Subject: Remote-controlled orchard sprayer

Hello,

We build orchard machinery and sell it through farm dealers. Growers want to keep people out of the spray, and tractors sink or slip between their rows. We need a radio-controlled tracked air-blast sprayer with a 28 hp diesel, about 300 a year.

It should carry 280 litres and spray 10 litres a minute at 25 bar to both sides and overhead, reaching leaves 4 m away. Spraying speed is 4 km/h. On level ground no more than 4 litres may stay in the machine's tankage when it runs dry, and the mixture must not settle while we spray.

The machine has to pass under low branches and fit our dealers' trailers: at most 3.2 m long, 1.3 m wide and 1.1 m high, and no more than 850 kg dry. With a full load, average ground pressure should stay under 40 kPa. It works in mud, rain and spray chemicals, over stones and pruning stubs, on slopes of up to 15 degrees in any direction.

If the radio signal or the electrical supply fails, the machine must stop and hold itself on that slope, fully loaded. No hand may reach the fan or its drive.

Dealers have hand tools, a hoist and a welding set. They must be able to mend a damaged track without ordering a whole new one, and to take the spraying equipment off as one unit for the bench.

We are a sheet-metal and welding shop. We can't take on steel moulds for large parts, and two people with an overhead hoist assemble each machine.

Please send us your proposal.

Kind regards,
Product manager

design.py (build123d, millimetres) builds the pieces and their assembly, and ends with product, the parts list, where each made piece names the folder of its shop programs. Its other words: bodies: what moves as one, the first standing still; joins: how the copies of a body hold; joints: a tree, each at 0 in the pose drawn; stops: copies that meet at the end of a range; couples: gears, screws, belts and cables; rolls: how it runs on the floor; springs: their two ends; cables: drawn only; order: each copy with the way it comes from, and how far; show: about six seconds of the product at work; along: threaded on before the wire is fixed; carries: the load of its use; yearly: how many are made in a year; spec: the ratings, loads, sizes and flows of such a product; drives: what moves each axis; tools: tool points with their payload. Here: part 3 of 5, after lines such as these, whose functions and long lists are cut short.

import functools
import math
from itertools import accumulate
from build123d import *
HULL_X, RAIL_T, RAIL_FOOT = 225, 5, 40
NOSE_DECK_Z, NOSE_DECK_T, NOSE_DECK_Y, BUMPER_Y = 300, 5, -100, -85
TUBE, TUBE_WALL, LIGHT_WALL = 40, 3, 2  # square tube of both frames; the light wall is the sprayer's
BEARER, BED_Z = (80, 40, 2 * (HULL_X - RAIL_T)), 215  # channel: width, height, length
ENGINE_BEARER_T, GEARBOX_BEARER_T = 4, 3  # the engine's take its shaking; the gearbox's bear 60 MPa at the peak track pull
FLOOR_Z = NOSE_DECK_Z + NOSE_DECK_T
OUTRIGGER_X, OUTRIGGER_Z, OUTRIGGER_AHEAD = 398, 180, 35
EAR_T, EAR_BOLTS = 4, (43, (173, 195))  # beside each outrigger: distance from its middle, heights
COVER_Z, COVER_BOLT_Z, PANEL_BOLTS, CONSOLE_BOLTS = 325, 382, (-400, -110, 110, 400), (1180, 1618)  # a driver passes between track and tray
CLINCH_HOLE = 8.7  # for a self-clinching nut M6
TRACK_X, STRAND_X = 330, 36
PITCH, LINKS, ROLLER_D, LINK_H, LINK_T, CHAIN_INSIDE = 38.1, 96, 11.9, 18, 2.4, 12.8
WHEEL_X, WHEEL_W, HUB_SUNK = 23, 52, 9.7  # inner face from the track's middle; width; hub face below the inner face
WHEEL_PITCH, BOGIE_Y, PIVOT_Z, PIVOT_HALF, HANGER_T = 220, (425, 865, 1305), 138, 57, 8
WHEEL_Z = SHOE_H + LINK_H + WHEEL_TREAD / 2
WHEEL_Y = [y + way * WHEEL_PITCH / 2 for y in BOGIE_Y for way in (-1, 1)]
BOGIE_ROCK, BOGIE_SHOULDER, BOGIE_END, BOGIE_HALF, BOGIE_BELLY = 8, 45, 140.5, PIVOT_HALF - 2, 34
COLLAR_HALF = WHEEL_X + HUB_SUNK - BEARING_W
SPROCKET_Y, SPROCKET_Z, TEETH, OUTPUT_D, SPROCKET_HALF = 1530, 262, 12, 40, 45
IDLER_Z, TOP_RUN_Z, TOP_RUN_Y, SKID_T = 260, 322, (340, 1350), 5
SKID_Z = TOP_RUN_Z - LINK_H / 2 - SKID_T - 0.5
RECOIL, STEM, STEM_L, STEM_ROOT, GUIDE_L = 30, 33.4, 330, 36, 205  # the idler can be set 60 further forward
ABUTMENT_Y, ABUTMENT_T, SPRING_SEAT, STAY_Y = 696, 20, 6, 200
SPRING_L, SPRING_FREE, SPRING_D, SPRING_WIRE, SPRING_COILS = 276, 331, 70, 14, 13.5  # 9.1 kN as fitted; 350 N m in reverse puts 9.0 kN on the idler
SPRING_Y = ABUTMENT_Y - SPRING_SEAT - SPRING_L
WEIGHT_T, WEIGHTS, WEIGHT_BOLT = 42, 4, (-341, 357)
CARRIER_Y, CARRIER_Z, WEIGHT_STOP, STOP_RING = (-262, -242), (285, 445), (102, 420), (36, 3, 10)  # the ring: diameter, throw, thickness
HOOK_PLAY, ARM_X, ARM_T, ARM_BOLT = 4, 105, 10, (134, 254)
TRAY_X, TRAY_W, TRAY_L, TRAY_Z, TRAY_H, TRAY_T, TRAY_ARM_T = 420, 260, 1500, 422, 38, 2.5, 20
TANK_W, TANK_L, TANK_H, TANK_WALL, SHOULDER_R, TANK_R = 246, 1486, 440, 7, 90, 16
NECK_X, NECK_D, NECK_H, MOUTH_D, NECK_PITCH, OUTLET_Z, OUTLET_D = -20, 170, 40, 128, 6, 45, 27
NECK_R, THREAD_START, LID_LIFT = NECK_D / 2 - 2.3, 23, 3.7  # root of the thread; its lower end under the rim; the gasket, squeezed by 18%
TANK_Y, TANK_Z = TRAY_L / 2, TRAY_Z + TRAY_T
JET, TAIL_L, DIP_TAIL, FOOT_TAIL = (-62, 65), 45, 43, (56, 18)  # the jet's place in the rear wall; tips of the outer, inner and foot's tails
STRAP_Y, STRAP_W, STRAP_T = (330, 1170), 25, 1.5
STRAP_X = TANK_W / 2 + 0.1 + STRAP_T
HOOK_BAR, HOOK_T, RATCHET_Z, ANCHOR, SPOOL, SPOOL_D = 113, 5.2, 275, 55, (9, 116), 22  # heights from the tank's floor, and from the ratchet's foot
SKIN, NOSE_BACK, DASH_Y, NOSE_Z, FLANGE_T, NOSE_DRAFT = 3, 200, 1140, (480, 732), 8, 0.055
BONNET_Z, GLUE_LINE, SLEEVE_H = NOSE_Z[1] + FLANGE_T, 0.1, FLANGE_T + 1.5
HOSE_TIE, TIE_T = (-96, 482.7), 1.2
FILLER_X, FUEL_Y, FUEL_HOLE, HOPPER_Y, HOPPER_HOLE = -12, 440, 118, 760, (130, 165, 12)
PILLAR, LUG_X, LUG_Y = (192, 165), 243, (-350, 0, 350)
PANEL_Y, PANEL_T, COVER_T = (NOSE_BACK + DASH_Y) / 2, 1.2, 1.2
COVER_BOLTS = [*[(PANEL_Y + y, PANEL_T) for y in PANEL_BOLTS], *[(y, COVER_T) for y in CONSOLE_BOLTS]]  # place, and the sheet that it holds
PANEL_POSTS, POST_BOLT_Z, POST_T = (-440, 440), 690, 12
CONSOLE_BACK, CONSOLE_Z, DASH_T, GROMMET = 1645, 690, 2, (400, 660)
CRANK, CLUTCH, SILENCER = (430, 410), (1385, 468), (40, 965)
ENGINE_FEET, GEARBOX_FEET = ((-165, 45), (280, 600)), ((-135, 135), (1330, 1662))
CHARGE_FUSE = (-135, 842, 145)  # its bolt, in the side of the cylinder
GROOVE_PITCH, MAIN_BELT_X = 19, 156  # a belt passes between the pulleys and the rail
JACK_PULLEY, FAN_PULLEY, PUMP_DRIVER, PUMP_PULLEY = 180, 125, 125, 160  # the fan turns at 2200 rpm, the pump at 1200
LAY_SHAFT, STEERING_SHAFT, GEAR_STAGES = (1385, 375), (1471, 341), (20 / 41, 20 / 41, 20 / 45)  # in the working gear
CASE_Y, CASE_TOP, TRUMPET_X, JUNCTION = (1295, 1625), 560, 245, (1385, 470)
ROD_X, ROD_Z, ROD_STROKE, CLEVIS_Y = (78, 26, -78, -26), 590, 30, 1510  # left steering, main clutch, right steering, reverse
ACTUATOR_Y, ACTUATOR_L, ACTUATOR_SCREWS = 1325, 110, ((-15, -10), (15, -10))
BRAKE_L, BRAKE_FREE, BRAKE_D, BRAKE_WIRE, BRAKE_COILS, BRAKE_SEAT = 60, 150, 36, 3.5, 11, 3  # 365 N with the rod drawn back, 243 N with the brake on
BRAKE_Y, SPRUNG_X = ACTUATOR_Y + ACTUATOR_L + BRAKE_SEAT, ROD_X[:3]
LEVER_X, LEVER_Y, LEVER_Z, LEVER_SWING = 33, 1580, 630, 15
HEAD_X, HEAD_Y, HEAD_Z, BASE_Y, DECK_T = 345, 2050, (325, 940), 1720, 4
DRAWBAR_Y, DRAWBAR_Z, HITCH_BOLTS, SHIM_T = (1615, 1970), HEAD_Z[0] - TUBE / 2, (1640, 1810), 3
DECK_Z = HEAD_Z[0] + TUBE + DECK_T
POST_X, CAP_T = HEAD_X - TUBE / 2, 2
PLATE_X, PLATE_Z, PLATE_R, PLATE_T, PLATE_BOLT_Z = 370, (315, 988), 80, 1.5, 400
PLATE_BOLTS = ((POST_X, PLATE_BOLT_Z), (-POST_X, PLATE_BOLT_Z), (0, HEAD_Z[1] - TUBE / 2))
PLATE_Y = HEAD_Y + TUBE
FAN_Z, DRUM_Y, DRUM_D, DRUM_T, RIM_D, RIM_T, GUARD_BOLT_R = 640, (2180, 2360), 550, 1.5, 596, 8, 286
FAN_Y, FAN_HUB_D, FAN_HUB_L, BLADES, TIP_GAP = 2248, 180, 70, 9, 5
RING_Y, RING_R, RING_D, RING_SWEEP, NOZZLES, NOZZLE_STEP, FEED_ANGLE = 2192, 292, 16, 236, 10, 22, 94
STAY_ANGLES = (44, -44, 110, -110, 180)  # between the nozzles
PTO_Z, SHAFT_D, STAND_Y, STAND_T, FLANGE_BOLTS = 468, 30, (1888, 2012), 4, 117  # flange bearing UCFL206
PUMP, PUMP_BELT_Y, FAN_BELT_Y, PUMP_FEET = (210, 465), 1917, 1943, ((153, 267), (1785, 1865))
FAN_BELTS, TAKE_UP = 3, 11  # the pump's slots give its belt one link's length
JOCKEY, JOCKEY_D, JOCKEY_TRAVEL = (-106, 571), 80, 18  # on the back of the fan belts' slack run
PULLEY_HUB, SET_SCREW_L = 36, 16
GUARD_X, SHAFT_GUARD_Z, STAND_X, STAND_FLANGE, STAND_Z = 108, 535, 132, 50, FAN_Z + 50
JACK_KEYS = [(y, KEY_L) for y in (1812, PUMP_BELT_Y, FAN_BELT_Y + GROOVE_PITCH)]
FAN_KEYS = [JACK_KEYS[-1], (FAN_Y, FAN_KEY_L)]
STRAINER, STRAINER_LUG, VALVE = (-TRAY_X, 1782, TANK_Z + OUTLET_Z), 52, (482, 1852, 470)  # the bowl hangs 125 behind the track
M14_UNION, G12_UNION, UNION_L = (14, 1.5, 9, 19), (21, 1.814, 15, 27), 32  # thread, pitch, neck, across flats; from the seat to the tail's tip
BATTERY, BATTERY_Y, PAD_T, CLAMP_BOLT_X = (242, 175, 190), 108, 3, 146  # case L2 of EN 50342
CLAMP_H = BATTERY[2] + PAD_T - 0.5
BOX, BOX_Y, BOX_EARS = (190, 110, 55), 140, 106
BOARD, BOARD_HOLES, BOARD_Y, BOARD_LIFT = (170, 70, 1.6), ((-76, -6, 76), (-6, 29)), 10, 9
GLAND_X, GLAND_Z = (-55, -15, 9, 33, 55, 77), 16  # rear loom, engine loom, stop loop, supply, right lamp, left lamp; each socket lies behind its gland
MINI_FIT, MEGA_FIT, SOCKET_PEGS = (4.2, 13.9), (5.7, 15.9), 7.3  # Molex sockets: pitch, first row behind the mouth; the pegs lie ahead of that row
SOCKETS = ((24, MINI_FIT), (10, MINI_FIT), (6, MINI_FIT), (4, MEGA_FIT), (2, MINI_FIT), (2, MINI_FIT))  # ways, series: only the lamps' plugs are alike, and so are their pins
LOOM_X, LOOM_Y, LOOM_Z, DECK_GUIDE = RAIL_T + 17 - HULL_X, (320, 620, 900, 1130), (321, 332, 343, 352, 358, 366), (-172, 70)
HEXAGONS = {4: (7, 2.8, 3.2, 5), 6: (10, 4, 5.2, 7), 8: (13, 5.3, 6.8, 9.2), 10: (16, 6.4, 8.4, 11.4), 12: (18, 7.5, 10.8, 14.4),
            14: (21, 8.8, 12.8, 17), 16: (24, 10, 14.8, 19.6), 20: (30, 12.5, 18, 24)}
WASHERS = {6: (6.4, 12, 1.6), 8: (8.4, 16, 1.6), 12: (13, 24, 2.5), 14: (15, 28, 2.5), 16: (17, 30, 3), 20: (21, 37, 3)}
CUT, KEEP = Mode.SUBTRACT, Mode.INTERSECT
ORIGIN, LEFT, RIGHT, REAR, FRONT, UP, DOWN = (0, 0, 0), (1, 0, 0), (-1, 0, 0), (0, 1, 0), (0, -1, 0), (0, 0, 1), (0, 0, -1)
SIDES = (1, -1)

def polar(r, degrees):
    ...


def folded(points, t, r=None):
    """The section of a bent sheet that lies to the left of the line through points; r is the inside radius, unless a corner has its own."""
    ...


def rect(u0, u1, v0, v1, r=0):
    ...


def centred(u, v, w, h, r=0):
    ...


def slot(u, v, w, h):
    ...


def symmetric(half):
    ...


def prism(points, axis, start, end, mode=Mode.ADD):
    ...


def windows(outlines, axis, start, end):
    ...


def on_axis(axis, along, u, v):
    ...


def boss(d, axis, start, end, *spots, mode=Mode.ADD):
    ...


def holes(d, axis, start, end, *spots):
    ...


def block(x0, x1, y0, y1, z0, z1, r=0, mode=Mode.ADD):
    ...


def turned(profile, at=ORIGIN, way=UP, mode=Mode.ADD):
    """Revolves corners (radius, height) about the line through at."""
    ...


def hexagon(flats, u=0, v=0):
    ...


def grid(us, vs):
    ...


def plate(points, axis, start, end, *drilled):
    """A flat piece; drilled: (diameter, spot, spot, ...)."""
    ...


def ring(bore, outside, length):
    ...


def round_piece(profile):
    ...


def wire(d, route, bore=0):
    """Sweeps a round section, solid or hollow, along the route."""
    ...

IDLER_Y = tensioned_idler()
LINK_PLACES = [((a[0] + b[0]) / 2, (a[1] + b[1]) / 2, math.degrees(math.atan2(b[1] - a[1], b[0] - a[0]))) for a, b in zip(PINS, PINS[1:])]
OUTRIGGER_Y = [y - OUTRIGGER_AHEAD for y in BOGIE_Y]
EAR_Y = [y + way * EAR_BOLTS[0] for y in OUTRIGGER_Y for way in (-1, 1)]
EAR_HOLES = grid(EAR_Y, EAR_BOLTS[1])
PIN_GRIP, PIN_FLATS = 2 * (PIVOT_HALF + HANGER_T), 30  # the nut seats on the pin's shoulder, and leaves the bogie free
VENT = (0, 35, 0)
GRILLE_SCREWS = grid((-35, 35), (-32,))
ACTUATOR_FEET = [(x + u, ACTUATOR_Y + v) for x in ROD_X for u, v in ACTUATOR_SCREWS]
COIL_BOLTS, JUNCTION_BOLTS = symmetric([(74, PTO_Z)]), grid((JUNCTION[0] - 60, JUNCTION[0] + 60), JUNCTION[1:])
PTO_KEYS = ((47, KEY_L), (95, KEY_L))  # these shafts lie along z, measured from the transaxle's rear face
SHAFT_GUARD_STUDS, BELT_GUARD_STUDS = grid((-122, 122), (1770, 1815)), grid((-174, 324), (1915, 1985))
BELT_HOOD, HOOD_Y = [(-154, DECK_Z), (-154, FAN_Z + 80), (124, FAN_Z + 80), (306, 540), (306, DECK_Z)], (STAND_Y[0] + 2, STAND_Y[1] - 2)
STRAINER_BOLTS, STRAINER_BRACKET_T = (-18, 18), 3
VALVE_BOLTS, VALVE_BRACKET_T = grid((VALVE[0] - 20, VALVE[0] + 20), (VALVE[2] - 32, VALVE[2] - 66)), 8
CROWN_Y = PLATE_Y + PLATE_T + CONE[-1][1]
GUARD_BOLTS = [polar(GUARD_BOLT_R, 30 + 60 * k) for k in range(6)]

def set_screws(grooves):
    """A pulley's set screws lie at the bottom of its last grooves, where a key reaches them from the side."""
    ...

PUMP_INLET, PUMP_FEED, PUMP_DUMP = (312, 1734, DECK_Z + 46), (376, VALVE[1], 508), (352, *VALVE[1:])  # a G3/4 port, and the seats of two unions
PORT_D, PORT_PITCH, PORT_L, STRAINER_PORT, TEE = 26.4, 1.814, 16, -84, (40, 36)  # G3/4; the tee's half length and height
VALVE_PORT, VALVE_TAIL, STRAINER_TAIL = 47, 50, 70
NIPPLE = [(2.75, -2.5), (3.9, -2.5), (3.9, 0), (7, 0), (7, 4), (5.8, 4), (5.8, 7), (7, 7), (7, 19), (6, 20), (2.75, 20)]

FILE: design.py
def hose(outside, bore, start, out, through, end, into):
    """A hose from one tail to another, pushed 20 over each: start and end are their tips."""
    out, into = Vector(out), Vector(into)
    points = [Vector(start) + out * 3, *map(Vector, through), Vector(end) - into * 3]
    run = [0, *accumulate((b - a).length for a, b in zip(points, points[1:]))]
    with BuildPart() as piece:
        wire(outside, Wire([Edge.make_line(points[0] - out * 23, points[0]), Edge.make_spline(points, [out, into], parameters=run, scale=False),
                            Edge.make_line(points[-1], points[-1] + into * 23)]), bore)
    return piece.part


def outlet_tip(side, end):
    return side * TRAY_X, TANK_Y + end * (TANK_L / 2 + TAIL_L), TANK_Z + OUTLET_Z


def jet_tip(side):
    return side * (TRAY_X + JET[0]), TANK_Y + TANK_L / 2 + TAIL_L, TANK_Z + JET[1]


def pickup_tips(side):
    """The tails in a tank: on its suction outlet, and on the foot."""
    return (side * TRAY_X, TANK_Y + TANK_L / 2 - DIP_TAIL, TANK_Z + OUTLET_Z), (side * TRAY_X, TANK_Y + FOOT_TAIL[0] - 10, TANK_Z + TANK_WALL + FOOT_TAIL[1])


def on_ring(r, angle, y=RING_Y):
    """A point of the fan head; the angle runs from the top toward the left."""
    up, across = polar(r, angle)
    return across, y, FAN_Z + up


def beyond(point, way, distance):
    return tuple(Vector(point) + Vector(way) * distance)


STRAINER_IN, STRAINER_OUT = beyond(STRAINER, REAR, STRAINER_PORT), beyond(STRAINER, REAR, STRAINER_TAIL)
FROM_LEFT, FROM_RIGHT = [beyond(beyond(STRAINER_IN, FRONT, TEE[1]), way, TEE[0]) for way in (LEFT, FRONT)]
FROM_STRAINER = beyond(beyond(PUMP_INLET, FRONT, TEE[1]), RIGHT, TEE[0])
CROSSING_Y = FROM_LEFT[1]
RETURN_TEE = (jet_tip(1)[0], CROSSING_Y, jet_tip(1)[2])
FROM_VALVE, TO_LEFT_JET, TO_RIGHT_JET = [beyond(RETURN_TEE, way, TEE[0]) for way in (LEFT, FRONT, RIGHT)]
VALVE_IN, VALVE_OUT = beyond(VALVE, RIGHT, VALVE_PORT), beyond(VALVE, FRONT, VALVE_TAIL)
DUMP_TIPS, FEED_START = (beyond(PUMP_DUMP, LEFT, UNION_L), beyond(VALVE_IN, RIGHT, UNION_L)), beyond(PUMP_FEED, LEFT, UNION_L)
FEED_TIP, FEED_WAY = on_ring(RING_R + RING_D / 2 + NIPPLE[-1][1] + UNION_L, FEED_ANGLE), tuple(Vector(on_ring(0, 0)) - Vector(on_ring(1, FEED_ANGLE)))


def make_levelling_hose():
    return hose(24, 19, outlet_tip(1, -1), FRONT, [(385, -120, 445), (250, -122, 380), (160, -112, 420), (95, -101, 470), *[(-x, *HOSE_TIE) for x, _ in GRILLE_SCREWS],
                                                    (-190, -100, 443), (-310, -130, 410), (-398, -106, 450)], outlet_tip(-1, -1), REAR)


def make_tank_hose():
    return hose(24, 19, outlet_tip(-1, 1), REAR, [], FROM_RIGHT, REAR)


def make_pickup_hose():
    outlet, foot = pickup_tips(0)
    return hose(24, 19, outlet, FRONT, [(0, 1150, foot[2])], foot, FRONT)


def crossing(*spots):
    """Points (x, z) of a hose that passes behind the console and under the spray clutch."""
    return [(x, CROSSING_Y, z) for x, z in spots]


def make_cross_hose():
    """Brings the left tank to the strainer, so that both tanks empty alike"""
    return hose(24, 19, outlet_tip(1, 1), REAR, [(398, 1610, 442), (320, 1653, 392), *crossing((222, 372), (110, 360), (0, 352), (-110, 360), (-215, 395), (-300, 450))], FROM_LEFT, RIGHT)


def make_suction_hose():
    return hose(24, 19, STRAINER_OUT, REAR, [(-397, 1912, 463), (-337, 1936, 448), (-277, 1910, 428), (-247, 1840, 408), (-222, 1762, 394), (-175, 1712, 388),
                                             (-105, 1695, 383), (0, 1694, 378), (110, 1694, 385)], FROM_STRAINER, LEFT)


def make_dump_hose():
    return hose(22, 13, DUMP_TIPS[0], LEFT, [], DUMP_TIPS[1], LEFT)


def make_return_hose():
    return hose(24, 19, VALVE_OUT, FRONT, [(480, 1740, 476), (455, 1685, 485)], FROM_VALVE, RIGHT)


def make_left_jet_hose():
    return hose(24, 19, TO_LEFT_JET, FRONT, [], jet_tip(1), FRONT)


def make_right_jet_hose():
    return hose(24, 19, TO_RIGHT_JET, RIGHT, [*crossing((240, 466), (175, 414), (110, 388), (0, 379), (-110, 388), (-175, 420)), (-235, 1660, 466), (-298, 1645, 494), (-346, 1600, 493)], jet_tip(-1), FRONT)


def make_feed_hose():
    return hose(13, 8, FEED_START, LEFT, [(480, 1880, 522), (512, 1960, 563), (474, 2070, 598), (412, 2163, 612)], FEED_TIP, FEED_WAY)


def clip(d):
    with BuildPart() as piece:
        boss(d + 1.6, "Z", -4.5, 4.5)
        boss(8, "Y", -10, 10, (d / 2 + 4.2, 0))
        holes(d, "Z", -5, 5)
    return piece.part


def make_hose_clip():
    return clip(24)


def make_dump_ferrule():
    return ring(22, 25, 18)


def make_feed_ferrule():
    return ring(13, 16, 18)


# ================================================================ Electrics

POSTS = [(x, BATTERY_Y - 62, FLOOR_Z + BATTERY[2]) for x in (-95, 95)]


def make_battery():
    w, l, h = BATTERY
    with BuildPart() as piece:
        block(-w / 2, w / 2, -l / 2, l / 2, 0, h)
        windows([centred(x, -70, 60, 60) for x, *_ in POSTS], "Z", h - 20, h)
        boss(18, "Z", h - 20, h, *[(x, y - BATTERY_Y) for x, y, _ in POSTS])
    return piece.part


def make_minus_terminal():
    with BuildPart() as piece:
        boss(28, "Z", -19, 2)
        block(0, 24, -9, 9, -19, -1)
        holes(18, "Z", -19, 0)
    return piece.part


def make_plus_terminal():
    with BuildPart() as piece:
        add(make_minus_terminal())
        block(-9, 9, 10, 32, -19, -1)  # the fuse of the control supply
    return piece.part


def make_charge_fuse():
    with BuildPart() as piece:
        prism(slot(-10, 0, 40, 20), "X", -3, 0)
        block(-18, 0, -72, -12, -11, 11)
        holes(6.6, "X", -3, 0)
    return piece.part


def make_battery_stop():
    return plate(symmetric([(90, 0), (90, 22, 5)]), "Y", -2, 2)


def make_battery_pad():
    return plate(centred(0, 0, 180, 100, 5), "Z", 0, PAD_T)


def make_battery_clamp():
    w, h = BATTERY[0] / 2 + 0.5, CLAMP_H
    with BuildPart() as piece:
        prism(folded([(-162, 0), (-w, 0), (-w, h), (w, h), (w, 0), (162, 0)], 2, 3), "Y", -55, 55)
        holes(8, "Z", 0, 2, *symmetric([(CLAMP_BOLT_X, 0)]))
        holes(4, "Z", h, h + 2, (-BOX_EARS, 0), (BOX_EARS, 0))
    return piece.part


LID_SCREWS, BOARD_SCREWS = grid((-89, 89), (-49, 49)), [(x, y + BOARD_Y) for x, y in grid(*BOARD_HOLES)]


def make_control_box():
    w, l, h = BOX
    with BuildPart() as piece:
        prism(centred(0, 0, w, l, 6), "Z", 0, h)
        prism(slot(0, 0, 2 * BOX_EARS + 20, 30), "Z", 0, 3)
        prism(centred(0, 0, w - 6, l - 6, 3), "Z", 3, h, CUT)
        boss(9, "Z", 3, h, *LID_SCREWS)
        boss(7, "Z", 3, BOARD_LIFT, *BOARD_SCREWS)
        for x in GLAND_X:
            prism(hexagon(18, x, GLAND_Z), "Y", -l / 2 - 14, -l / 2)
        holes(12, "Y", -l / 2 - 14, 3 - l / 2, *grid(GLAND_X, (GLAND_Z,)))
        holes(4, "Z", h - 12, h, *LID_SCREWS)
        holes(3, "Z", 2, BOARD_LIFT, *BOARD_SCREWS)
        holes(4.5, "Z", 0, 3, (-BOX_EARS, 0), (BOX_EARS, 0))
    return piece.part


def make_control_box_lid():
    return plate(centred(0, 0, *BOX[:2], 6), "Z", 0, 4, (4.5, *LID_SCREWS))


def make_control_board():
    """A socket of up to four ways has one peg in its middle, a larger one a peg at each end."""
    pegs = {(x + s * (ways > 4) * (ways / 2 - 1) * pitch / 2, row - SOCKET_PEGS - BOARD[1] / 2) for x, (ways, (pitch, row)) in zip(GLAND_X, SOCKETS) for s in SIDES}
    return plate(centred(0, 0, *BOARD[:2], 3), "Z", 0, BOARD[2], (3.2, *grid(*BOARD_HOLES)), (3, *sorted(pegs)))


def make_junction_box():
    with BuildPart() as piece:
        prism(slot(0, 0, 140, 24), "X", -3, 0)
        block(-35, 0, -45, 45, -35, 35)
        holes(6.6, "X", -3, 0, *[(y - JUNCTION[0], 0) for y, _ in JUNCTION_BOLTS])
    return piece.part


def panel_unit(hole, behind, *front):
    """A round unit that is pushed through a panel from +z and held by its own nut or clip."""
    return round_piece([(0, -behind), (hole / 2, -behind), (hole / 2, 0), *front])


def make_water_gauge():
    return panel_unit(52, 40, (30, 0), (30, 6), (26, 8), (25, 4), (0, 4))


def make_gauge_nut():
    return ring(52, 64, 8)


def make_key_switch():
    with BuildPart() as piece:
        add(panel_unit(22, 40, (15, 0), (14, 6), (0, 6)))
        prism(rect(-10, 10, 4, 30, 4), "X", -1.5, 1.5)
    return piece.part


def make_stop_button():
    return panel_unit(22, 45, (15, 0), (15, 10), (9, 10), (9, 18), (20, 18), (20, 30, 8), (0, 30))


def make_switch_nut():
    return plate(hexagon(28), "Z", 0, 5, (22, (0, 0)))


def make_aerial():
    return panel_unit(12, 10, (15, 0), (15, 20), (12, 24), (12, 95, 6), (0, 95))


def make_radio_receiver():
    with BuildPart() as piece:
        add(panel_unit(12, 10, (16, 0), (14, 25), (7, 28), (7, 105), (0, 105)))
        block(-40, 40, -22, 22, 118, 170, 6)
        block(-14, 14, -14, 14, 100, 122)
        boss(22, "Y", 0, 125, (0, 111))  # grip
    return piece.part


# ================================================================ Standard parts


def make_standard(name):
    """A catalogue fastener, from its designation."""
    kind, size = BOUGHT[name][0].split()
    d, *length = map(int, size[1:].split("x"))
    if kind == "ISO7089":
        return ring(*WASHERS[d])
    if kind == "CLINCH":
        return round_piece([(d / 2, -0.9), (CLINCH_HOLE / 2, -0.9), (CLINCH_HOLE / 2, 0), (5.5, 0), (5.5, 4), (d / 2, 4)])
    if kind == "STUD":
        return ring(0, d, length[0])
    with BuildPart() as piece:
        if length:
            turned([(0, 0), (d / 2, 0), (d / 2, 0.4 - length[0]), (d / 2 - 0.4, -length[0]), (0, -length[0])])
        if kind == "ISO7045":
            r, h = {3: (2.8, 2.4), 4: (4, 3.1)}[d]
            turned([(0, 0), (r, 0), (r, 0.45 * h), (0.6 * r, h), (0, h)])
        elif kind == "ISO4017":
            prism(hexagon(HEXAGONS[d][0]), "Z", 0, HEXAGONS[d][1])
        elif kind != "ROD":
            flats, _, height, locked = HEXAGONS[d]
            prism(hexagon(flats), "Z", 0, d / 2 if kind == "ISO4035" else height)
            if kind == "ISO10511":
                turned([(0, height), (0.47 * flats, height), (0.4 * flats, locked), (0, locked)])
            holes(d, "Z", 0, locked)
    return piece.part


# ================================================================ The pieces and their places; left before right, front before rear

MADE, BOUGHT, PLACES = {}, {}, {}
STEEL, S355, SHEET = "mild steel S235", "structural steel S355", "steel DC01"
BLACK, RED, ZINC, RUBBER = "#17181a paint", "#c8201e paint", "zinc steel", "black rubber"


def made(name, material, finish, places, **more):
    MADE[name], PLACES[name] = (material, finish, more), places


def bought(name, what, places, finish=None, material=None, grams=None, **more):
    BOUGHT[name], PLACES[name] = (what, {k: v for k, v in dict(finish=finish, material=material, grams=grams, **more).items() if v}), places


def thread(d, pitch, start, end, male=False):
    return {"male": male, "d": d, "pitch": pitch, "from": start, "to": end}


def tapped(d, axis, start, end, spots):
    pitch = {3: 0.5, 4: 0.7, 6: 1, 8: 1.25}[d]
    return [thread(d, pitch, on_axis(axis, start, *p), on_axis(axis, end, *p)) for p in spots]


def at(x, y, z, way=UP, x_dir=None):
    """Sets a piece down with its z along way."""
    return Location(Plane((x, y, z), x_dir=x_dir or (REAR if abs(way[0]) > 0.9 else LEFT), z_dir=way))


def outward(x, y, z, sign=1):
    """A place on each side, with z pointing away from the middle (sign -1: toward it)."""
    return [at(s * x, y, z, (s * sign, 0, 0)) for s in SIDES]


def each_side(x, ys, z):
    """The left-hand places, then the same turned round for the right."""
    return [Pos(s * x, y, z) * Rot(0, 0, 90 - 90 * s) for s in SIDES for y in ys]


def on_tracks(spots, way=UP):
    return [at(s * TRACK_X, y, z, way) for s in SIDES for y, z in spots]


def axle_ends(spots, out):
    return [at(s * TRACK_X + e * out, y, z, (e, 0, 0)) for s in SIDES for y, z in spots for e in SIDES]


def spanning(a, b, axis, along):
    """The place of a belt whose pulleys lie at a and b."""
    return at(*on_axis(axis, along, *a), LEFT if axis == "X" else REAR, on_axis(axis, 0, b[0] - a[0], b[1] - a[1]))


def on_washers(name, d):
    return [p * Pos(0, 0, WASHERS[d][2]) for p in PLACES[name]]


def over_tail(tip, way, back):
    return at(*(Vector(tip) - Vector(way) * back), way)


HERE = [Location()]
ROAD_AXLES, IDLER_AXLE, SPROCKET = [(y, WHEEL_Z) for y in WHEEL_Y], [(IDLER_Y, IDLER_Z)], [(SPROCKET_Y, SPROCKET_Z)]
AXLES = ROAD_AXLES + IDLER_AXLE

made("Left rail", S355, BLACK, HERE)
made("Right rail", S355, BLACK, HERE)
made("Engine bearer", STEEL, BLACK, [at(0, y, BED_Z, DOWN) for y in ENGINE_FEET[1]])
made("Gearbox bearer", STEEL, BLACK, [at(0, y, BED_Z, DOWN) for y in GEARBOX_FEET[1]])
made("Hull tube", S355, BLACK, [at(RAIL_T - HULL_X, OUTRIGGER_Y[1], OUTRIGGER_Z, LEFT)])
made("Bumper", STEEL, BLACK, HERE)
made("Nose deck", STEEL, BLACK, [Pos(0, 0, NOSE_DECK_Z)])
made("Nose pillar", STEEL, BLACK, [Pos(*p, FLOOR_Z) for p in symmetric([PILLAR])])
made("Lower grille", SHEET, BLACK, [Pos(0, 0, FLOOR_Z)])
made("Ballast arm", STEEL, BLACK, [Pos(s * ARM_X, 0, 0) for s in SIDES])
made("Arm foot", STEEL, BLACK, [at(x, BUMPER_Y, z, FRONT) for x, z in symmetric([ARM_BOLT])])
bought("Arm bolt", "ISO4017 M12x30", [p * Pos(0, 0, EAR_T) for p in PLACES["Arm foot"]])
bought("Arm nut", "ISO10511 M12", [p * at(0, 0, -RAIL_T, DOWN) for p in PLACES["Arm foot"]])
made("Ballast carrier", STEEL, BLACK, HERE)
made("Outrigger", S355, BLACK, [at(s * HULL_X, y, OUTRIGGER_Z, (s, 0, 0)) for s in SIDES for y in OUTRIGGER_Y])
made("Outrigger cap", STEEL, BLACK, [tube * Pos(0, 0, OUTRIGGER_X - HULL_X) for tube in PLACES["Outrigger"]])
made("Outrigger ear", STEEL, BLACK, each_side(HULL_X, EAR_Y, 0))
bought("Ear bolt", "ISO4017 M8x25", [at(s * (HULL_X + EAR_T), *p, (s, 0, 0)) for s in SIDES for p in EAR_HOLES])
bought("Ear nut", "ISO10511 M8", [p * at(0, 0, -EAR_T - RAIL_T, DOWN) for p in PLACES["Ear bolt"]])
made("Panel post", STEEL, BLACK, each_side(0, [PANEL_Y + y for y in PANEL_POSTS], 0))
made("Track beam", S355, BLACK, on_tracks([(y + TUBE / 2, OUTRIGGER_Z) for y in OUTRIGGER_Y[:2]], REAR))
made("Beam tail", STEEL, BLACK, on_tracks([(OUTRIGGER_Y[2] + TUBE / 2, OUTRIGGER_Z)], REAR))
made("Loom guide", STEEL, BLACK, [Pos(*p) for p in (DECK_GUIDE, *grid([LOOM_X], LOOM_Y))])
bought("Loom grommet", "oval cable grommet 62 x 16", PLACES["Loom guide"], RUBBER, "rubber EPDM")
made("Skid post", STEEL, BLACK, each_side(OUTRIGGER_X - TUBE / 2, OUTRIGGER_Y[1:], OUTRIGGER_Z + TUBE / 2))
made("Post gusset", STEEL, BLACK, [Pos(s * (TRACK_X + PIVOT_HALF + HANGER_T / 2), y + TUBE / 2, OUTRIGGER_Z + TUBE / 2) for s in SIDES for y in OUTRIGGER_Y[1:]])
made("Track skid", STEEL, BLACK, each_side(TRACK_X, OUTRIGGER_Y[1:], SKID_Z))
made("Tray arm", S355, BLACK, each_side(0, OUTRIGGER_Y, 0))
made("Outrigger web", STEEL, BLACK, each_side(0, OUTRIGGER_Y[1:], 0))
made("Bogie hanger", STEEL, BLACK, [Pos(s * TRACK_X + e * (PIVOT_HALF + HANGER_T / 2), y, PIVOT_Z) for s in SIDES for y in BOGIE_Y for e in SIDES])
made("Idler guide", S355, BLACK, on_tracks([(IDLER_Y + RECOIL + STEM_ROOT, IDLER_Z)], REAR))
made("Guide stay", S355, BLACK, outward(HULL_X, STAY_Y, IDLER_Z))
made("Guide foot", S355, BLACK, on_tracks([(0, 0)]))
made("Spring abutment", S355, BLACK, on_tracks([(ABUTMENT_Y, IDLER_Z)]))
made("Tank tray", STEEL, BLACK, each_side(TRAY_X, [TANK_Y], TRAY_Z))
EYES = [Pos(s * TRAY_X + e * TRAY_W / 2, y, TRAY_Z + TRAY_H + 12) * Rot(0, 0, 90 - 90 * e) for s in SIDES for y in STRAP_Y for e in SIDES]
made("Lashing eye", STEEL, BLACK, EYES)

bought("Track chain", "double-pitch roller chain 2060, 96 links, with weldable outer plates and a connecting link", [at(s * TRACK_X + e * STRAND_X, 0, 0, LEFT) for s in SIDES for e in SIDES], "blackened steel", "steel", 4700)
made("Track shoe", S355, "#55504b steel",
     [Pos(s * TRACK_X, y, z) * Rot(angle, 0, 0) * Pos(0, 0, LINK_H / 2) for s in SIDES for y, z, angle in LINK_PLACES[::2]])
made("Road wheel", "ductile iron", BLACK, axle_ends(ROAD_AXLES, WHEEL_X))
made("Idler wheel", "ductile iron", BLACK, axle_ends(IDLER_AXLE, WHEEL_X))
made("Wheel axle", "steel C45", ZINC, on_tracks(AXLES, LEFT))
WHEEL_BEARING = "ball bearing 6204-2RS NR C3 with snap ring, 20 x 47 x 14"
bought("Wheel bearing outer", WHEEL_BEARING, axle_ends(AXLES, COLLAR_HALF), "steel", "steel", 75)
bought("Wheel bearing inner", WHEEL_BEARING, axle_ends(AXLES, COLLAR_HALF), "steel", "steel", 35)
bought("Axle washer", "ISO7089 M16", axle_ends(AXLES, WHEEL_X + WHEEL_W))
bought("Axle nut", "ISO10511 M16", axle_ends(AXLES, WHEEL_X + WHEEL_W + 3))
PIVOTS = [(y, PIVOT_Z) for y in BOGIE_Y]
made("Bogie", "ductile iron", BLACK, on_tracks(PIVOTS, LEFT))
bought("Pivot bush", "wrapped bronze flanged bush ISO 3547, 20 x 23 x 21.5, with grease pockets", axle_ends(PIVOTS, BOGIE_HALF), "bronze", "phosphor bronze")
bought("Pivot seal", "oiled felt ring 29 x 37", PLACES["Pivot bush"], "dark grey felt", "felt")
bought("Grease nipple", "grease nipple DIN 71412 C, M6 x 1", [at(s * TRACK_X, y, PIVOT_Z - BOGIE_BELLY, DOWN, (s, 0, 0)) for s in SIDES for y in BOGIE_Y], ZINC, "steel",
       threads=[thread(6, 1, (0, 0, -7), ORIGIN, True)])
made("Pivot pin", "steel C45", ZINC, [at(s * (TRACK_X + PIN_GRIP / 2), y, PIVOT_Z, (-s, 0, 0)) for s in SIDES for y in BOGIE_Y])
made("Pin keeper", STEEL, BLACK, [at(s * (TRACK_X + PIN_GRIP / 2), y, PIVOT_Z + PIN_FLATS / 2 + 0.4, (s, 0, 0), UP) for s in SIDES for y in BOGIE_Y])
bought("Pivot washer", "ISO7089 M12", [p * Pos(0, 0, PIN_GRIP) for p in PLACES["Pivot pin"]])
bought("Pivot nut", "ISO10511 M12", on_washers("Pivot washer", 12))
made("Idler carrier", "ductile iron", BLACK, on_tracks(IDLER_AXLE, LEFT), threads=[thread(20, 2.5, (STEM_L, 0, 0), (STEM_L - 38, 0, 0))])
bought("Tension rod", "ROD M20x460", on_tracks([(IDLER_Y + STEM_L - 32, IDLER_Z)], FRONT))
bought("Tension lock nut", "ISO4035 M20", on_tracks([(IDLER_Y + STEM_L, IDLER_Z), (SPRING_Y - SPRING_SEAT - HEXAGONS[20][2] - 10, IDLER_Z)], REAR))
bought("Tension nut", "ISO4032 M20", on_tracks([(SPRING_Y - SPRING_SEAT, IDLER_Z)], FRONT))
bought("Tension stop nut", "ISO10511 M20", on_tracks([(ABUTMENT_Y + ABUTMENT_T, IDLER_Z)], REAR))
made("Spring guide", STEEL, BLACK, [at(s * TRACK_X, y, IDLER_Z, way) for s in SIDES for y, way in ((SPRING_Y, REAR), (SPRING_Y + SPRING_L, FRONT))])
made("Recoil spring", "spring steel", BLACK, on_tracks([(SPRING_Y, IDLER_Z)], REAR))
made("Sprocket hub", S355, BLACK, outward(TRACK_X, *SPROCKET[0]))
made("Sprocket ring", "wear steel 450 HB", BLACK, [at(s * TRACK_X + e * STRAND_X, *SPROCKET[0], LEFT) for s in SIDES for e in SIDES])
bought("Sprocket key", "parallel key DIN 6885 A 12 x 8 x 70", [p * Pos(OUTPUT_D / 2 - 5, 0) for p in PLACES["Sprocket hub"]], "steel", "steel")
bought("Sprocket washer", "large washer ISO 7093 M20", outward(TRACK_X + SPROCKET_HALF, *SPROCKET[0]), ZINC, "steel")
bought("Sprocket nut", "ISO10511 M20", outward(TRACK_X + SPROCKET_HALF + 4, *SPROCKET[0]))

STACK = WEIGHTS * WEIGHT_T / 2
made("Ballast weight", "cast iron", "#232428 paint", [at((k + 0.5) * WEIGHT_T - STACK, *WEIGHT_BOLT, LEFT) for k in range(WEIGHTS)])
bought("Ballast washer", "ISO7089 M20", outward(STACK, *WEIGHT_BOLT))
bought("Ballast bolt", "ISO4017 M20x200", [at(-STACK - 3, *WEIGHT_BOLT, RIGHT)])
bought("Ballast nut", "ISO10511 M20", [at(STACK + 3, *WEIGHT_BOLT, LEFT)])
made("Ballast stop ring", STEEL, BLACK, [at(x, CARRIER_Y[0], z, FRONT) for x, z in symmetric([WEIGHT_STOP])])
bought("Ballast stop bolt, thread lock", "ISO4017 M12x30", [p * Pos(0, 0, STOP_RING[2]) for p in PLACES["Ballast stop ring"]])

NECK_TOP = TANK_H + NECK_H
TANKS = each_side(TRAY_X, [TANK_Y], TANK_Z)
for hand, place in zip(("Left", "Right"), TANKS):
    made(f"{hand} tank", "HDPE", "#f7c208 plastic", [place])
NECKS = [p * Pos(NECK_X, 0, NECK_TOP) for p in TANKS]
bought("Filling basket", "sprayer tank filling basket 128", NECKS, "white plastic", "PP")

LID = "sprayer tank lid 170 with gasket and anti-spill float vent"
bought("Lid seal", LID, NECKS, RUBBER, "rubber EPDM")
bought("Tank lid", LID, [p * Pos(0, 0, LID_LIFT) for p in NECKS], "#2440b8 plastic", "PP")
bought("Vent float", LID, [p * Pos(VENT) * Pos(0, 0, -26) for p in PLACES["Tank lid"]], "white plastic", "PP")
BULKHEADS = (("Tank outlet", "bulkhead hose tail G3/4 x 19", [outlet_tip(s, -1) for s in SIDES], FRONT),
             ("Suction outlet", "double bulkhead hose tail 19 x G3/4 x 19", [outlet_tip(s, 1) for s in SIDES], REAR),
             ("Agitator jet", "bulkhead agitator jet G3/4 x 19, bore 5", [jet_tip(s) for s in SIDES], REAR))
for name, what, tips, way in BULKHEADS:
    bought(name, what, [over_tail(tip, way, TAIL_L) for tip in tips], "stainless steel", "stainless steel 304", threads=[thread(PORT_D, PORT_PITCH, (0, 0, 14), (0, 0, -6), True)])
OUTLETS = [PLACES[name][k] for k in range(2) for name, *_ in BULKHEADS]
bought("Pickup foot", "weighted low-level suction foot with a 19 mm hose tail", [Pos(pickup_tips(s)[1]) * Pos(0, -FOOT_TAIL[0], -FOOT_TAIL[1]) for s in SIDES], "stainless steel", "stainless steel 304")
bought("Outlet seal", "flat gasket 44 x 26.5 x 2", [p * Pos(0, 0, -TANK_WALL - 2) for p in OUTLETS], RUBBER, "rubber EPDM")
bought("Outlet nut", "back nut G3/4", OUTLETS, "dark grey plastic", "PP", threads=[thread(PORT_D, PORT_PITCH, ORIGIN, (0, 0, 10))])
bought("Strap webbing", "polyester webbing strap 25 mm", each_side(TRAY_X, STRAP_Y, TANK_Z), "#f2641a fabric", "fabric", 45, flexible=True)
bought("Strap tail", "polyester webbing strap loop 25 mm", PLACES["Strap webbing"], "#f2641a fabric", "fabric", 15, flexible=True)
bought("Strap ratchet", "ratchet buckle 25 mm, 8 kN", each_side(TRAY_X + STRAP_X, STRAP_Y, TANK_Z + RATCHET_Z), "blackened steel", "steel", 320)
bought("Strap hook", "lashing hook 25 mm", EYES, "blackened steel", "steel", 40)

made("Nose", "ABS", "#0e0f11 paint", HERE)
made("Nose sill", "ABS", "#0e0f11 paint", [Pos(0, 0, NOSE_Z[0] - FLANGE_T)])
made("Upper grille", SHEET, "#2a2b2e paint", HERE)
bought("Grille bolt", "ISO4017 M6x20", [Pos(*p, NOSE_Z[0] + 1) for p in GRILLE_SCREWS])
bought("Hose tie", "releasable cable tie with a screw eye", [Pos(*p, NOSE_Z[0] - SLEEVE_H) for p in GRILLE_SCREWS], "black plastic", "PA6", flexible=True)
bought("Grille nut", "ISO10511 M6", [at(*p, NOSE_Z[0] - SLEEVE_H - TIE_T, DOWN) for p in GRILLE_SCREWS])
LUGS = [Pos(*p, NOSE_Z[1]) for p in grid((LUG_X, -LUG_X), [PANEL_Y + y for y in LUG_Y])]
PILLAR_TOPS = [Pos(*p, NOSE_Z[0] - FLANGE_T) for p in symmetric([PILLAR])]
bought("Cover sleeve", "flanged compression limiter M6 x 8", [*[at(*p, NOSE_Z[0], DOWN) for p in GRILLE_SCREWS], *PILLAR_TOPS, *LUGS], ZINC, "steel")
bought("Nose bolt, thread lock", "ISO4017 M6x20", [p * Pos(0, 0, SLEEVE_H) for p in PILLAR_TOPS])
for hand in ("Left", "Right"):
    bought(f"{hand} headlamp", f"tractor headlamp 12 V 20 W, {hand.lower()}", HERE, "#d9dce4 paint", "PC", 380)
    bought(f"{hand} lens", f"tractor headlamp 12 V 20 W, {hand.lower()}", HERE, "clear", "PC", 60)
made("Bonnet", "PC-ABS", "#d42a28 paint", HERE)
made("Bonnet flange", "ABS", "#0e0f11 paint", [Pos(0, 0, NOSE_Z[1])])
made("Side panel", SHEET, BLACK, each_side(HULL_X, [PANEL_Y], 0))
bought("Bonnet bolt, thread lock", "ISO4017 M6x16", [p * Pos(0, 0, SLEEVE_H) for p in LUGS])
bought("Bonnet nut", "CLINCH M6", [p * at(0, 0, -PANEL_T, DOWN) for p in LUGS])
PANEL_FIXINGS = [*[(y, COVER_BOLT_Z, t) for y, t in COVER_BOLTS], *[(PANEL_Y + y, POST_BOLT_Z, PANEL_T) for y in PANEL_POSTS]]
bought("Cover washer", "ISO7089 M6", [at(s * (HULL_X + t), y, z, (s, 0, 0)) for s in SIDES for y, z, t in PANEL_FIXINGS])
bought("Cover bolt, thread lock", "ISO4017 M6x16", on_washers("Cover washer", 6))
bought("Cover nut", "CLINCH M6", [at(s * (HULL_X - RAIL_T), y, COVER_BOLT_Z, (-s, 0, 0)) for s in SIDES for y, _ in COVER_BOLTS])
bought("Grommet", "cable grommet 6 x 12", [at(HULL_X, PANEL_Y + GROMMET[0], GROMMET[1], LEFT)], RUBBER, "rubber EPDM")
made("Console", SHEET, RED, HERE)
made("Dash", SHEET, RED, [Pos(0, DASH_Y + 0.5, 0)])

ENGINE = "single-cylinder diesel engine 20.6 kW at 2200 rpm, hopper-cooled, with 12 V starter, alternator, throttle actuator and fuel solenoid"
bought("Engine", ENGINE, [Pos(0, 0, BED_Z)], "#3a3d42 paint", "cast iron", 132000, threads=tapped(6, "X", CHARGE_FUSE[0], CHARGE_FUSE[0] + 14, [CHARGE_FUSE[1:]]))
bought("Flywheel", ENGINE, [at(MAIN_BELT_X, *CRANK, LEFT)], RED, "cast iron", 42000)
bought("Hopper funnel", ENGINE, [Pos(FILLER_X, HOPPER_Y - 18, BED_Z + 604)], "white plastic", "PP", 60)
bought("Water float", ENGINE, [Pos(FILLER_X, HOPPER_Y - 18, BED_Z + 624)], "#2440b8 plastic", "PP", 20)
bought("Silencer jacket", "glass-fibre exhaust jacket, 20 thick, with its band clamp", [Pos(*SILENCER, BED_Z)], "light grey fabric", "fabric", 400)
bought("Charge fuse", "sealed fuse holder with a 40 A fuse", [Pos(CHARGE_FUSE) * Pos(0, 0, BED_Z)], "black plastic", "PA6-GF30", 45)
bought("Fuse bolt, thread lock", "ISO4017 M6x12", [p * at(-3, 0, 0, RIGHT) for p in PLACES["Charge fuse"]])
bought("Engine bolt", "ISO4017 M14x45", [at(*p, BED_Z - ENGINE_BEARER_T, DOWN) for p in grid(*ENGINE_FEET)])
bought("Engine washer", "ISO7089 M14", [Pos(*p, BED_Z + 20) for p in grid(*ENGINE_FEET)])
bought("Engine nut", "ISO10511 M14", [Pos(*p, BED_Z + 22.5) for p in grid(*ENGINE_FEET)])
bought("Main belt", "cogged V-belt BX 17 x 2530", [spanning(CRANK, CLUTCH, "X", MAIN_BELT_X + k * GROOVE_PITCH) for k in range(3)], RUBBER, "rubber")
TRANSAXLE = "crawler transaxle gearbox with main clutch, reversing gear, steering clutches, brakes and power take-off"
bought("Transaxle", TRANSAXLE, HERE, "#26282b paint", "cast iron", 44000,
       threads=tapped(6, "Z", CASE_TOP, CASE_TOP - 16, ACTUATOR_FEET) + tapped(8, "Y", CASE_Y[1], CASE_Y[1] - 12, COIL_BOLTS) + tapped(6, "X", -110, -98, JUNCTION_BOLTS))
bought("Clutch pulley", TRANSAXLE, [at(MAIN_BELT_X, *CLUTCH, LEFT)], "dark grey paint", "cast iron", 11000)
bought("Lay shaft", TRANSAXLE, [at(0, *LAY_SHAFT, LEFT)], "steel", "steel", 2500)
bought("Steering shaft", TRANSAXLE, [at(0, *STEERING_SHAFT, LEFT)], "steel", "steel", 5500)
bought("Output shaft", TRANSAXLE, outward(0, *SPROCKET[0]), "steel", "steel", 6000,
       threads=[thread(20, 2.5, (0, 0, TRACK_X + SPROCKET_HALF + 32), (0, 0, TRACK_X + SPROCKET_HALF - 2), True)])
PTO, TAKE_OFF, FAN_AXIS = at(0, 0, PTO_Z, REAR, UP), at(0, CASE_Y[1], PTO_Z, REAR, UP), at(0, 0, FAN_Z, REAR, UP)
bought("Take off shaft", TRANSAXLE, [TAKE_OFF], "steel", "steel", 2000)
bought("Gear lever", TRANSAXLE, [Pos(s * LEVER_X, LEVER_Y, LEVER_Z) for s in SIDES], BLACK, "steel", 160)
bought("Control rod", TRANSAXLE, [Pos(x, CLEVIS_Y, ROD_Z) for x in ROD_X], ZINC, "steel", 120, threads=tapped(6, "Z", -4.2, -9, [(0, 0)]))
bought("Transaxle bolt", "ISO4017 M14x45", [Pos(*p, BED_Z + 20) for p in grid(*GEARBOX_FEET)])
bought("Transaxle nut", "ISO10511 M14", [at(*p, BED_Z - GEARBOX_BEARER_T, DOWN) for p in grid(*GEARBOX_FEET)])
ACTUATOR = "linear actuator 12 V 30 W, 400 N, stroke 30, with ball screw, electromagnetic release clutch, limit switches, potentiometer and suppression capacitors"
bought("Actuator", ACTUATOR, [Pos(x, ACTUATOR_Y, CASE_TOP) for x in ROD_X], "aluminium", "aluminium", 750)
bought("Actuator rod", ACTUATOR, PLACES["Control rod"], "stainless steel", "stainless steel 304", 120)
made("Brake spring", "spring steel", "dark grey paint", [at(x, BRAKE_Y, ROD_Z, REAR) for x in SPRUNG_X])
made("Brake spring seat", STEEL, ZINC, [at(x, y, ROD_Z, way) for x in SPRUNG_X for y, way in ((BRAKE_Y, REAR), (BRAKE_Y + BRAKE_L, FRONT))])
bought("Actuator bolt, thread lock", "ISO4017 M6x16", [Pos(*p, CASE_TOP + 5) for p in ACTUATOR_FEET])
bought("Clevis bolt, thread lock", "ISO4017 M6x20", [Pos(x, CLEVIS_Y, ROD_Z + 9) for x in ROD_X])
SPRAY_CLUTCH = "electromagnetic clutch 12 V 45 W, 120 N m, with a keyed clamp hub"
bought("Spray clutch coil", SPRAY_CLUTCH, [at(0, CASE_Y[1], PTO_Z, REAR)], ZINC, "steel", 1400)
bought("Spray clutch rotor", SPRAY_CLUTCH, [TAKE_OFF], "steel", "steel", 2200)
bought("Coil bolt, thread lock", "ISO4017 M8x14", [at(x, CASE_Y[1] + 4, z, REAR) for x, z in COIL_BOLTS])
bought("Jaw coupling", "flexible jaw coupling 160 N m with clamp hubs, bore 30", [TAKE_OFF], "aluminium", "aluminium", 1300)

BASE_Z = HEAD_Z[0] + TUBE / 2
DRAWBAR_X = HULL_X - RAIL_T - SHIM_T - TUBE / 2
made("Drawbar", STEEL, RED, [at(s * DRAWBAR_X, DRAWBAR_Y[0], DRAWBAR_Z, REAR) for s in SIDES])
made("Cross tube", STEEL, RED, [at(-HEAD_X, BASE_Y + TUBE / 2, BASE_Z, LEFT)])
made("Top tube", STEEL, RED, [at(-HEAD_X, HEAD_Y + TUBE / 2, HEAD_Z[1] - TUBE / 2, LEFT)])
made("Frame cap", STEEL, RED, [at(s * HEAD_X, tube.position.Y, tube.position.Z, (s, 0, 0)) for tube in PLACES["Cross tube"] + PLACES["Top tube"] for s in SIDES])
made("Side tube", STEEL, RED, [at(s * POST_X, BASE_Y + TUBE, BASE_Z, REAR) for s in SIDES])
made("Upright", STEEL, RED, [at(s * POST_X, HEAD_Y + TUBE / 2, HEAD_Z[0], UP, REAR) for s in SIDES])
made("Sill tube", STEEL, RED, [at(TUBE - HEAD_X, y, BASE_Z, LEFT) for y in (1950, HEAD_Y - TUBE / 2)])
made("Sprayer deck", STEEL, RED, [Pos(0, 0, DECK_Z)])
made("Bearing stand", STEEL, RED, [Pos(0, STAND_Y[0], 0) * Rot(0, 0, 180), Pos(0, STAND_Y[1], 0)])
made("Strainer bracket", STEEL, RED, [Pos(STRAINER[0] + STRAINER_LUG, STRAINER[1], DECK_Z)])
made("Valve bracket", S355, RED, [Pos(0, VALVE[1] - 18, 0)])
made("Hitch shim", STEEL, ZINC, [Pos(s * (HULL_X - RAIL_T - SHIM_T / 2), 0, DRAWBAR_Z) for s in SIDES])
bought("Hitch bolt", "ISO4017 M12x65", [at(s * HULL_X, y, DRAWBAR_Z, (s, 0, 0)) for s in SIDES for y in HITCH_BOLTS])
bought("Hitch nut", "ISO10511 M12", [at(s * (DRAWBAR_X - TUBE / 2), y, DRAWBAR_Z, (-s, 0, 0)) for s in SIDES for y in HITCH_BOLTS])
made("Shaft guard", SHEET, RED, HERE)
made("Guard cross", SHEET, RED, each_side(GUARD_X + COVER_T, [1739], 470))
made("Belt guard", SHEET, RED, HERE)
made("Front cheek", SHEET, RED, [Pos(0, HOOD_Y[0], 0)])
made("Rear cheek", SHEET, RED, [Pos(0, HOOD_Y[1] - COVER_T, 0)])
made("Bearing hood", SHEET, RED, HERE)
bought("Guard stud", "STUD M6x16", [Pos(*p, DECK_Z - DECK_T) for p in SHAFT_GUARD_STUDS + BELT_GUARD_STUDS])
bought("Guard washer", "ISO7089 M6", [p * Pos(0, 0, DECK_T + COVER_T) for p in PLACES["Guard stud"]])
bought("Guard nut", "ISO10511 M6", on_washers("Guard washer", 6))

made("Jackshaft", "steel C45", ZINC, [PTO])
made("Fan shaft", "steel C45", ZINC, [FAN_AXIS])
bought("Shaft key", "parallel key DIN 6885 A 8 x 7 x 28",
       [axis * Pos(SHAFT_D / 2 - 4, 0, y) for axis, keys in ((TAKE_OFF, PTO_KEYS), (PTO, JACK_KEYS), (FAN_AXIS, FAN_KEYS[:1])) for y, _ in keys], "steel", "steel")
bought("Fan key", "parallel key DIN 6885 A 8 x 7 x 56", [FAN_AXIS * Pos(SHAFT_D / 2 - 4, 0, FAN_Y)], "steel", "steel")
STAND_FACES = [(STAND_Y[0] - STAND_T, FRONT), (STAND_Y[1] + STAND_T, REAR)]
FLANGES = [at(0, y, z, way) for z in (PTO_Z, FAN_Z) for y, way in STAND_FACES]
bought("Flange bearing", "flange bearing unit UCFL206 with clamp collar", FLANGES, "#2c5a48 paint", "cast iron", 620)
bought("Flange bearing insert", "flange bearing unit UCFL206 with clamp collar", FLANGES, "steel", "steel", 310)
bought("Bearing cap", "pressed steel end cover for UCFL206", FLANGES[1:2], ZINC, "steel")
bought("Flange bolt", "ISO4017 M14x40", [p * at(s * FLANGE_BOLTS / 2, 0, -STAND_T, DOWN) for p in FLANGES for s in SIDES])
bought("Flange nut", "ISO10511 M14", [p * Pos(s * FLANGE_BOLTS / 2, 0, 13) for p in FLANGES for s in SIDES])
PULLEYS = (("Jack pulley", JACK_PULLEY, FAN_BELTS, PTO * Pos(0, 0, FAN_BELT_Y)), ("Pump drive pulley", PUMP_DRIVER, 1, PTO * Pos(0, 0, PUMP_BELT_Y)),
           ("Fan pulley", FAN_PULLEY, FAN_BELTS, FAN_AXIS * Pos(0, 0, FAN_BELT_Y)))
for name, d, grooves, place in PULLEYS:
    bought(name, f"V-pulley SPB {d} x {grooves}, finished bore 30 with keyway and tapped set screw holes", [place], "blackened steel", "cast iron",
           threads=tapped(8, "Y", -PULLEY_HUB, -SHAFT_D / 2, grid([0], set_screws(grooves))))
bought("Pulley set screw", "cup-point set screw ISO 4029 M8 x 16, with thread lock", [place * at(0, -SHAFT_D / 2, z, FRONT) for *_, grooves, place in PULLEYS for z in set_screws(grooves)],
       "blackened steel", "steel", threads=[thread(8, 1.25, (0, 0, SET_SCREW_L), ORIGIN, True)])
JOCKEY_UNIT, JOCKEY_AXIS = "flat idler pulley 80 x 62 on two sealed ball bearings, with spacer sleeves", at(JOCKEY[0], 0, JOCKEY[1], REAR)
bought("Jockey pulley", JOCKEY_UNIT, [JOCKEY_AXIS * Pos(0, 0, FAN_BELT_Y + GROOVE_PITCH)], ZINC, "steel")
bought("Jockey sleeve", JOCKEY_UNIT, PLACES["Jockey pulley"], ZINC, "steel")
bought("Jockey washer", "ISO7089 M12", [at(JOCKEY[0], y, JOCKEY[1], way) for y, way in STAND_FACES])
bought("Jockey nut", "ISO10511 M12", on_washers("Jockey washer", 12)[:1])
bought("Jockey bolt", "ISO4017 M12x160", on_washers("Jockey washer", 12)[1:])
# Link belts open by hand, so that they are changed with the shafts in place.
bought("Fan belt", "link V-belt B 17, 830 long", [spanning((0, PTO_Z), (0, FAN_Z), "Y", FAN_BELT_Y + k * GROOVE_PITCH) for k in range(FAN_BELTS)], RUBBER, "rubber")
bought("Pump belt", "link V-belt B 17, 870 long", [spanning((0, PTO_Z), PUMP, "Y", PUMP_BELT_Y)], RUBBER, "rubber")

made("Deflector", SHEET, RED, [Pos(0, PLATE_Y, 0)])
made("Deflector rim", STEEL, RED, [Pos(0, PLATE_Y, 0)])
made("Air cone", SHEET, RED, [at(0, CROWN_Y, FAN_Z, FRONT)])
made("Shaft tube", STEEL, RED, PLACES["Air cone"])
made("Drum stay", STEEL, RED, [Pos(0, 0, FAN_Z) * Rot(0, a, 0) for a in STAY_ANGLES])
made("Fan drum", SHEET, RED, [at(0, DRUM_Y[0], FAN_Z, REAR, DOWN)])
made("Drum rim", STEEL, RED, [at(0, DRUM_Y[1] - RIM_T, FAN_Z, REAR)])
bought("Deflector washer", "ISO7089 M12", [at(x, PLATE_Y + PLATE_T, z, REAR) for x, z in PLATE_BOLTS])
bought("Deflector bolt", "ISO4017 M12x60", on_washers("Deflector washer", 12))
bought("Deflector nut", "ISO10511 M12", [at(x, HEAD_Y, z, FRONT) for x, z in PLATE_BOLTS])
made("Crush sleeve", STEEL, RED, [p * Pos(0, 0, -TUBE) for p in PLACES["Hitch nut"] + PLACES["Deflector nut"]])
bought("Outlet guard", "bare wire fan guard 545 with an open middle", [FAN_AXIS * Pos(0, 0, DRUM_Y[0])], RED, STEEL)
bought("Fan guard", "wire fan guard 550", [at(0, DRUM_Y[1], FAN_Z, REAR)], ZINC, "steel")
bought("Fan guard bolt, thread lock", "ISO4017 M6x10", [PLACES["Fan guard"][0] * Pos(*p, 3) for p in GUARD_BOLTS])
IMPELLER = "axial impeller 537 with nine aerofoil blades, bore 30 with keyway, balanced to G6.3 for 2600 rpm"
bought("Fan hub", IMPELLER, [FAN_AXIS * Pos(0, 0, FAN_Y)], "aluminium", "aluminium")
bought("Fan blade", IMPELLER, [PLACES["Fan hub"][0] * Rot(0, 0, 360 * k / BLADES) for k in range(BLADES)], "light grey plastic", "PA6-GF30")
bought("Fan collar", "two-piece clamp collar 30 x 54 x 15", [FAN_AXIS * at(0, 0, FAN_Y - FAN_HUB_L / 2, DOWN)], ZINC, "steel")
bought("Fan washer", "shaft end washer 45 x 10.5 x 4", [FAN_AXIS * Pos(0, 0, FAN_Y + FAN_HUB_L / 2)], ZINC, "steel")
bought("Fan bolt, thread lock", "ISO4017 M10x25", [FAN_AXIS * Pos(0, 0, FAN_Y + FAN_HUB_L / 2 + 4)])

PLUNGER_PUMP = "three-plunger spray pump 24 L/min at 1200 rpm, 2.5 MPa, with safety valve, gauge and pulley"
bought("Pump", PLUNGER_PUMP, [Pos(0, 0, DECK_Z)], "aluminium", "aluminium", 7500,
       threads=[thread(PORT_D, PORT_PITCH, *[(PUMP_INLET[0], PUMP_INLET[1] + y, PUMP_INLET[2] - DECK_Z) for y in (0, PORT_L + 1)]),
                *[thread(*size[:2], (x, y, z - DECK_Z), (x - 13, y, z - DECK_Z), True) for (x, y, z), size in ((PUMP_FEED, M14_UNION), (PUMP_DUMP, G12_UNION))]])
bought("Pump pulley", PLUNGER_PUMP, [at(PUMP[0], PUMP_BELT_Y, PUMP[1], REAR)], "blackened steel", "cast iron", 2000)
bought("Pump washer", "ISO7089 M8", [Pos(*p, DECK_Z + 8) for p in grid(*PUMP_FEET)])
bought("Pump bolt", "ISO4017 M8x25", on_washers("Pump washer", 8))
bought("Pump nut", "ISO10511 M8", [at(*p, DECK_Z - DECK_T, DOWN) for p in grid(*PUMP_FEET)])
SUCTION_STRAINER = "suction strainer with shut-off cock and 19 mm hose tails"
bought("Strainer", SUCTION_STRAINER, [Pos(STRAINER)], "black plastic", "PP", 300,
       threads=[*tapped(8, "X", STRAINER_LUG, 28, grid(STRAINER_BOLTS, [0])), thread(PORT_D, PORT_PITCH, (0, STRAINER_PORT, 0), (0, STRAINER_PORT + PORT_L + 1, 0))])
PORT_THREAD = [thread(PORT_D, PORT_PITCH, (0, 0, -PORT_L), ORIGIN, True)]
bought("Hose tee", "hose tee 19 x 19 x G3/4, with thread sealant", [at(*STRAINER_IN, FRONT)], "black plastic", "PP", threads=PORT_THREAD)
bought("Hose elbow", "hose elbow 19 x G3/4, with thread sealant", [at(*PUMP_INLET, FRONT, RIGHT)], "black plastic", "PP", threads=PORT_THREAD)
bought("Return tee", "hose tee 19 x 19 x 19", [Pos(RETURN_TEE)], "black plastic", "PP")
bought("Strainer bowl", SUCTION_STRAINER, [Pos(STRAINER) * Pos(0, 0, -35)], "#d98c8c plastic", "PP", 120)
bought("Strainer bolt, thread lock", "ISO4017 M8x20", [Pos(STRAINER) * at(STRAINER_LUG + STRAINER_BRACKET_T, y, 0, LEFT) for y in STRAINER_BOLTS])
DUMP_VALVE = "pressure regulating valve 2.5 MPa, vented by a normally open solenoid 12 V 15 W"
bought("Dump valve", DUMP_VALVE, [Pos(VALVE)], "stainless steel", "stainless steel 304", 650,
       threads=[*tapped(6, "Y", -18, -2, [(x - VALVE[0], z - VALVE[2]) for x, z in VALVE_BOLTS]), thread(*G12_UNION[:2], (-VALVE_PORT, 0, 0), (13 - VALVE_PORT, 0, 0), True)])
bought("Valve coil", DUMP_VALVE, [Pos(VALVE)], "#3f9fdc plastic", "PA6", 180)
bought("Valve washer", "ISO7089 M6", [at(x, VALVE[1] - 18 - VALVE_BRACKET_T, z, FRONT) for x, z in VALVE_BOLTS])
bought("Valve bolt, thread lock", "ISO4017 M6x20", on_washers("Valve washer", 6))
RING = FAN_AXIS * Pos(0, 0, RING_Y)
STAINLESS = ("stainless steel 304", "stainless steel")
made("Nozzle ring", *STAINLESS, [RING])
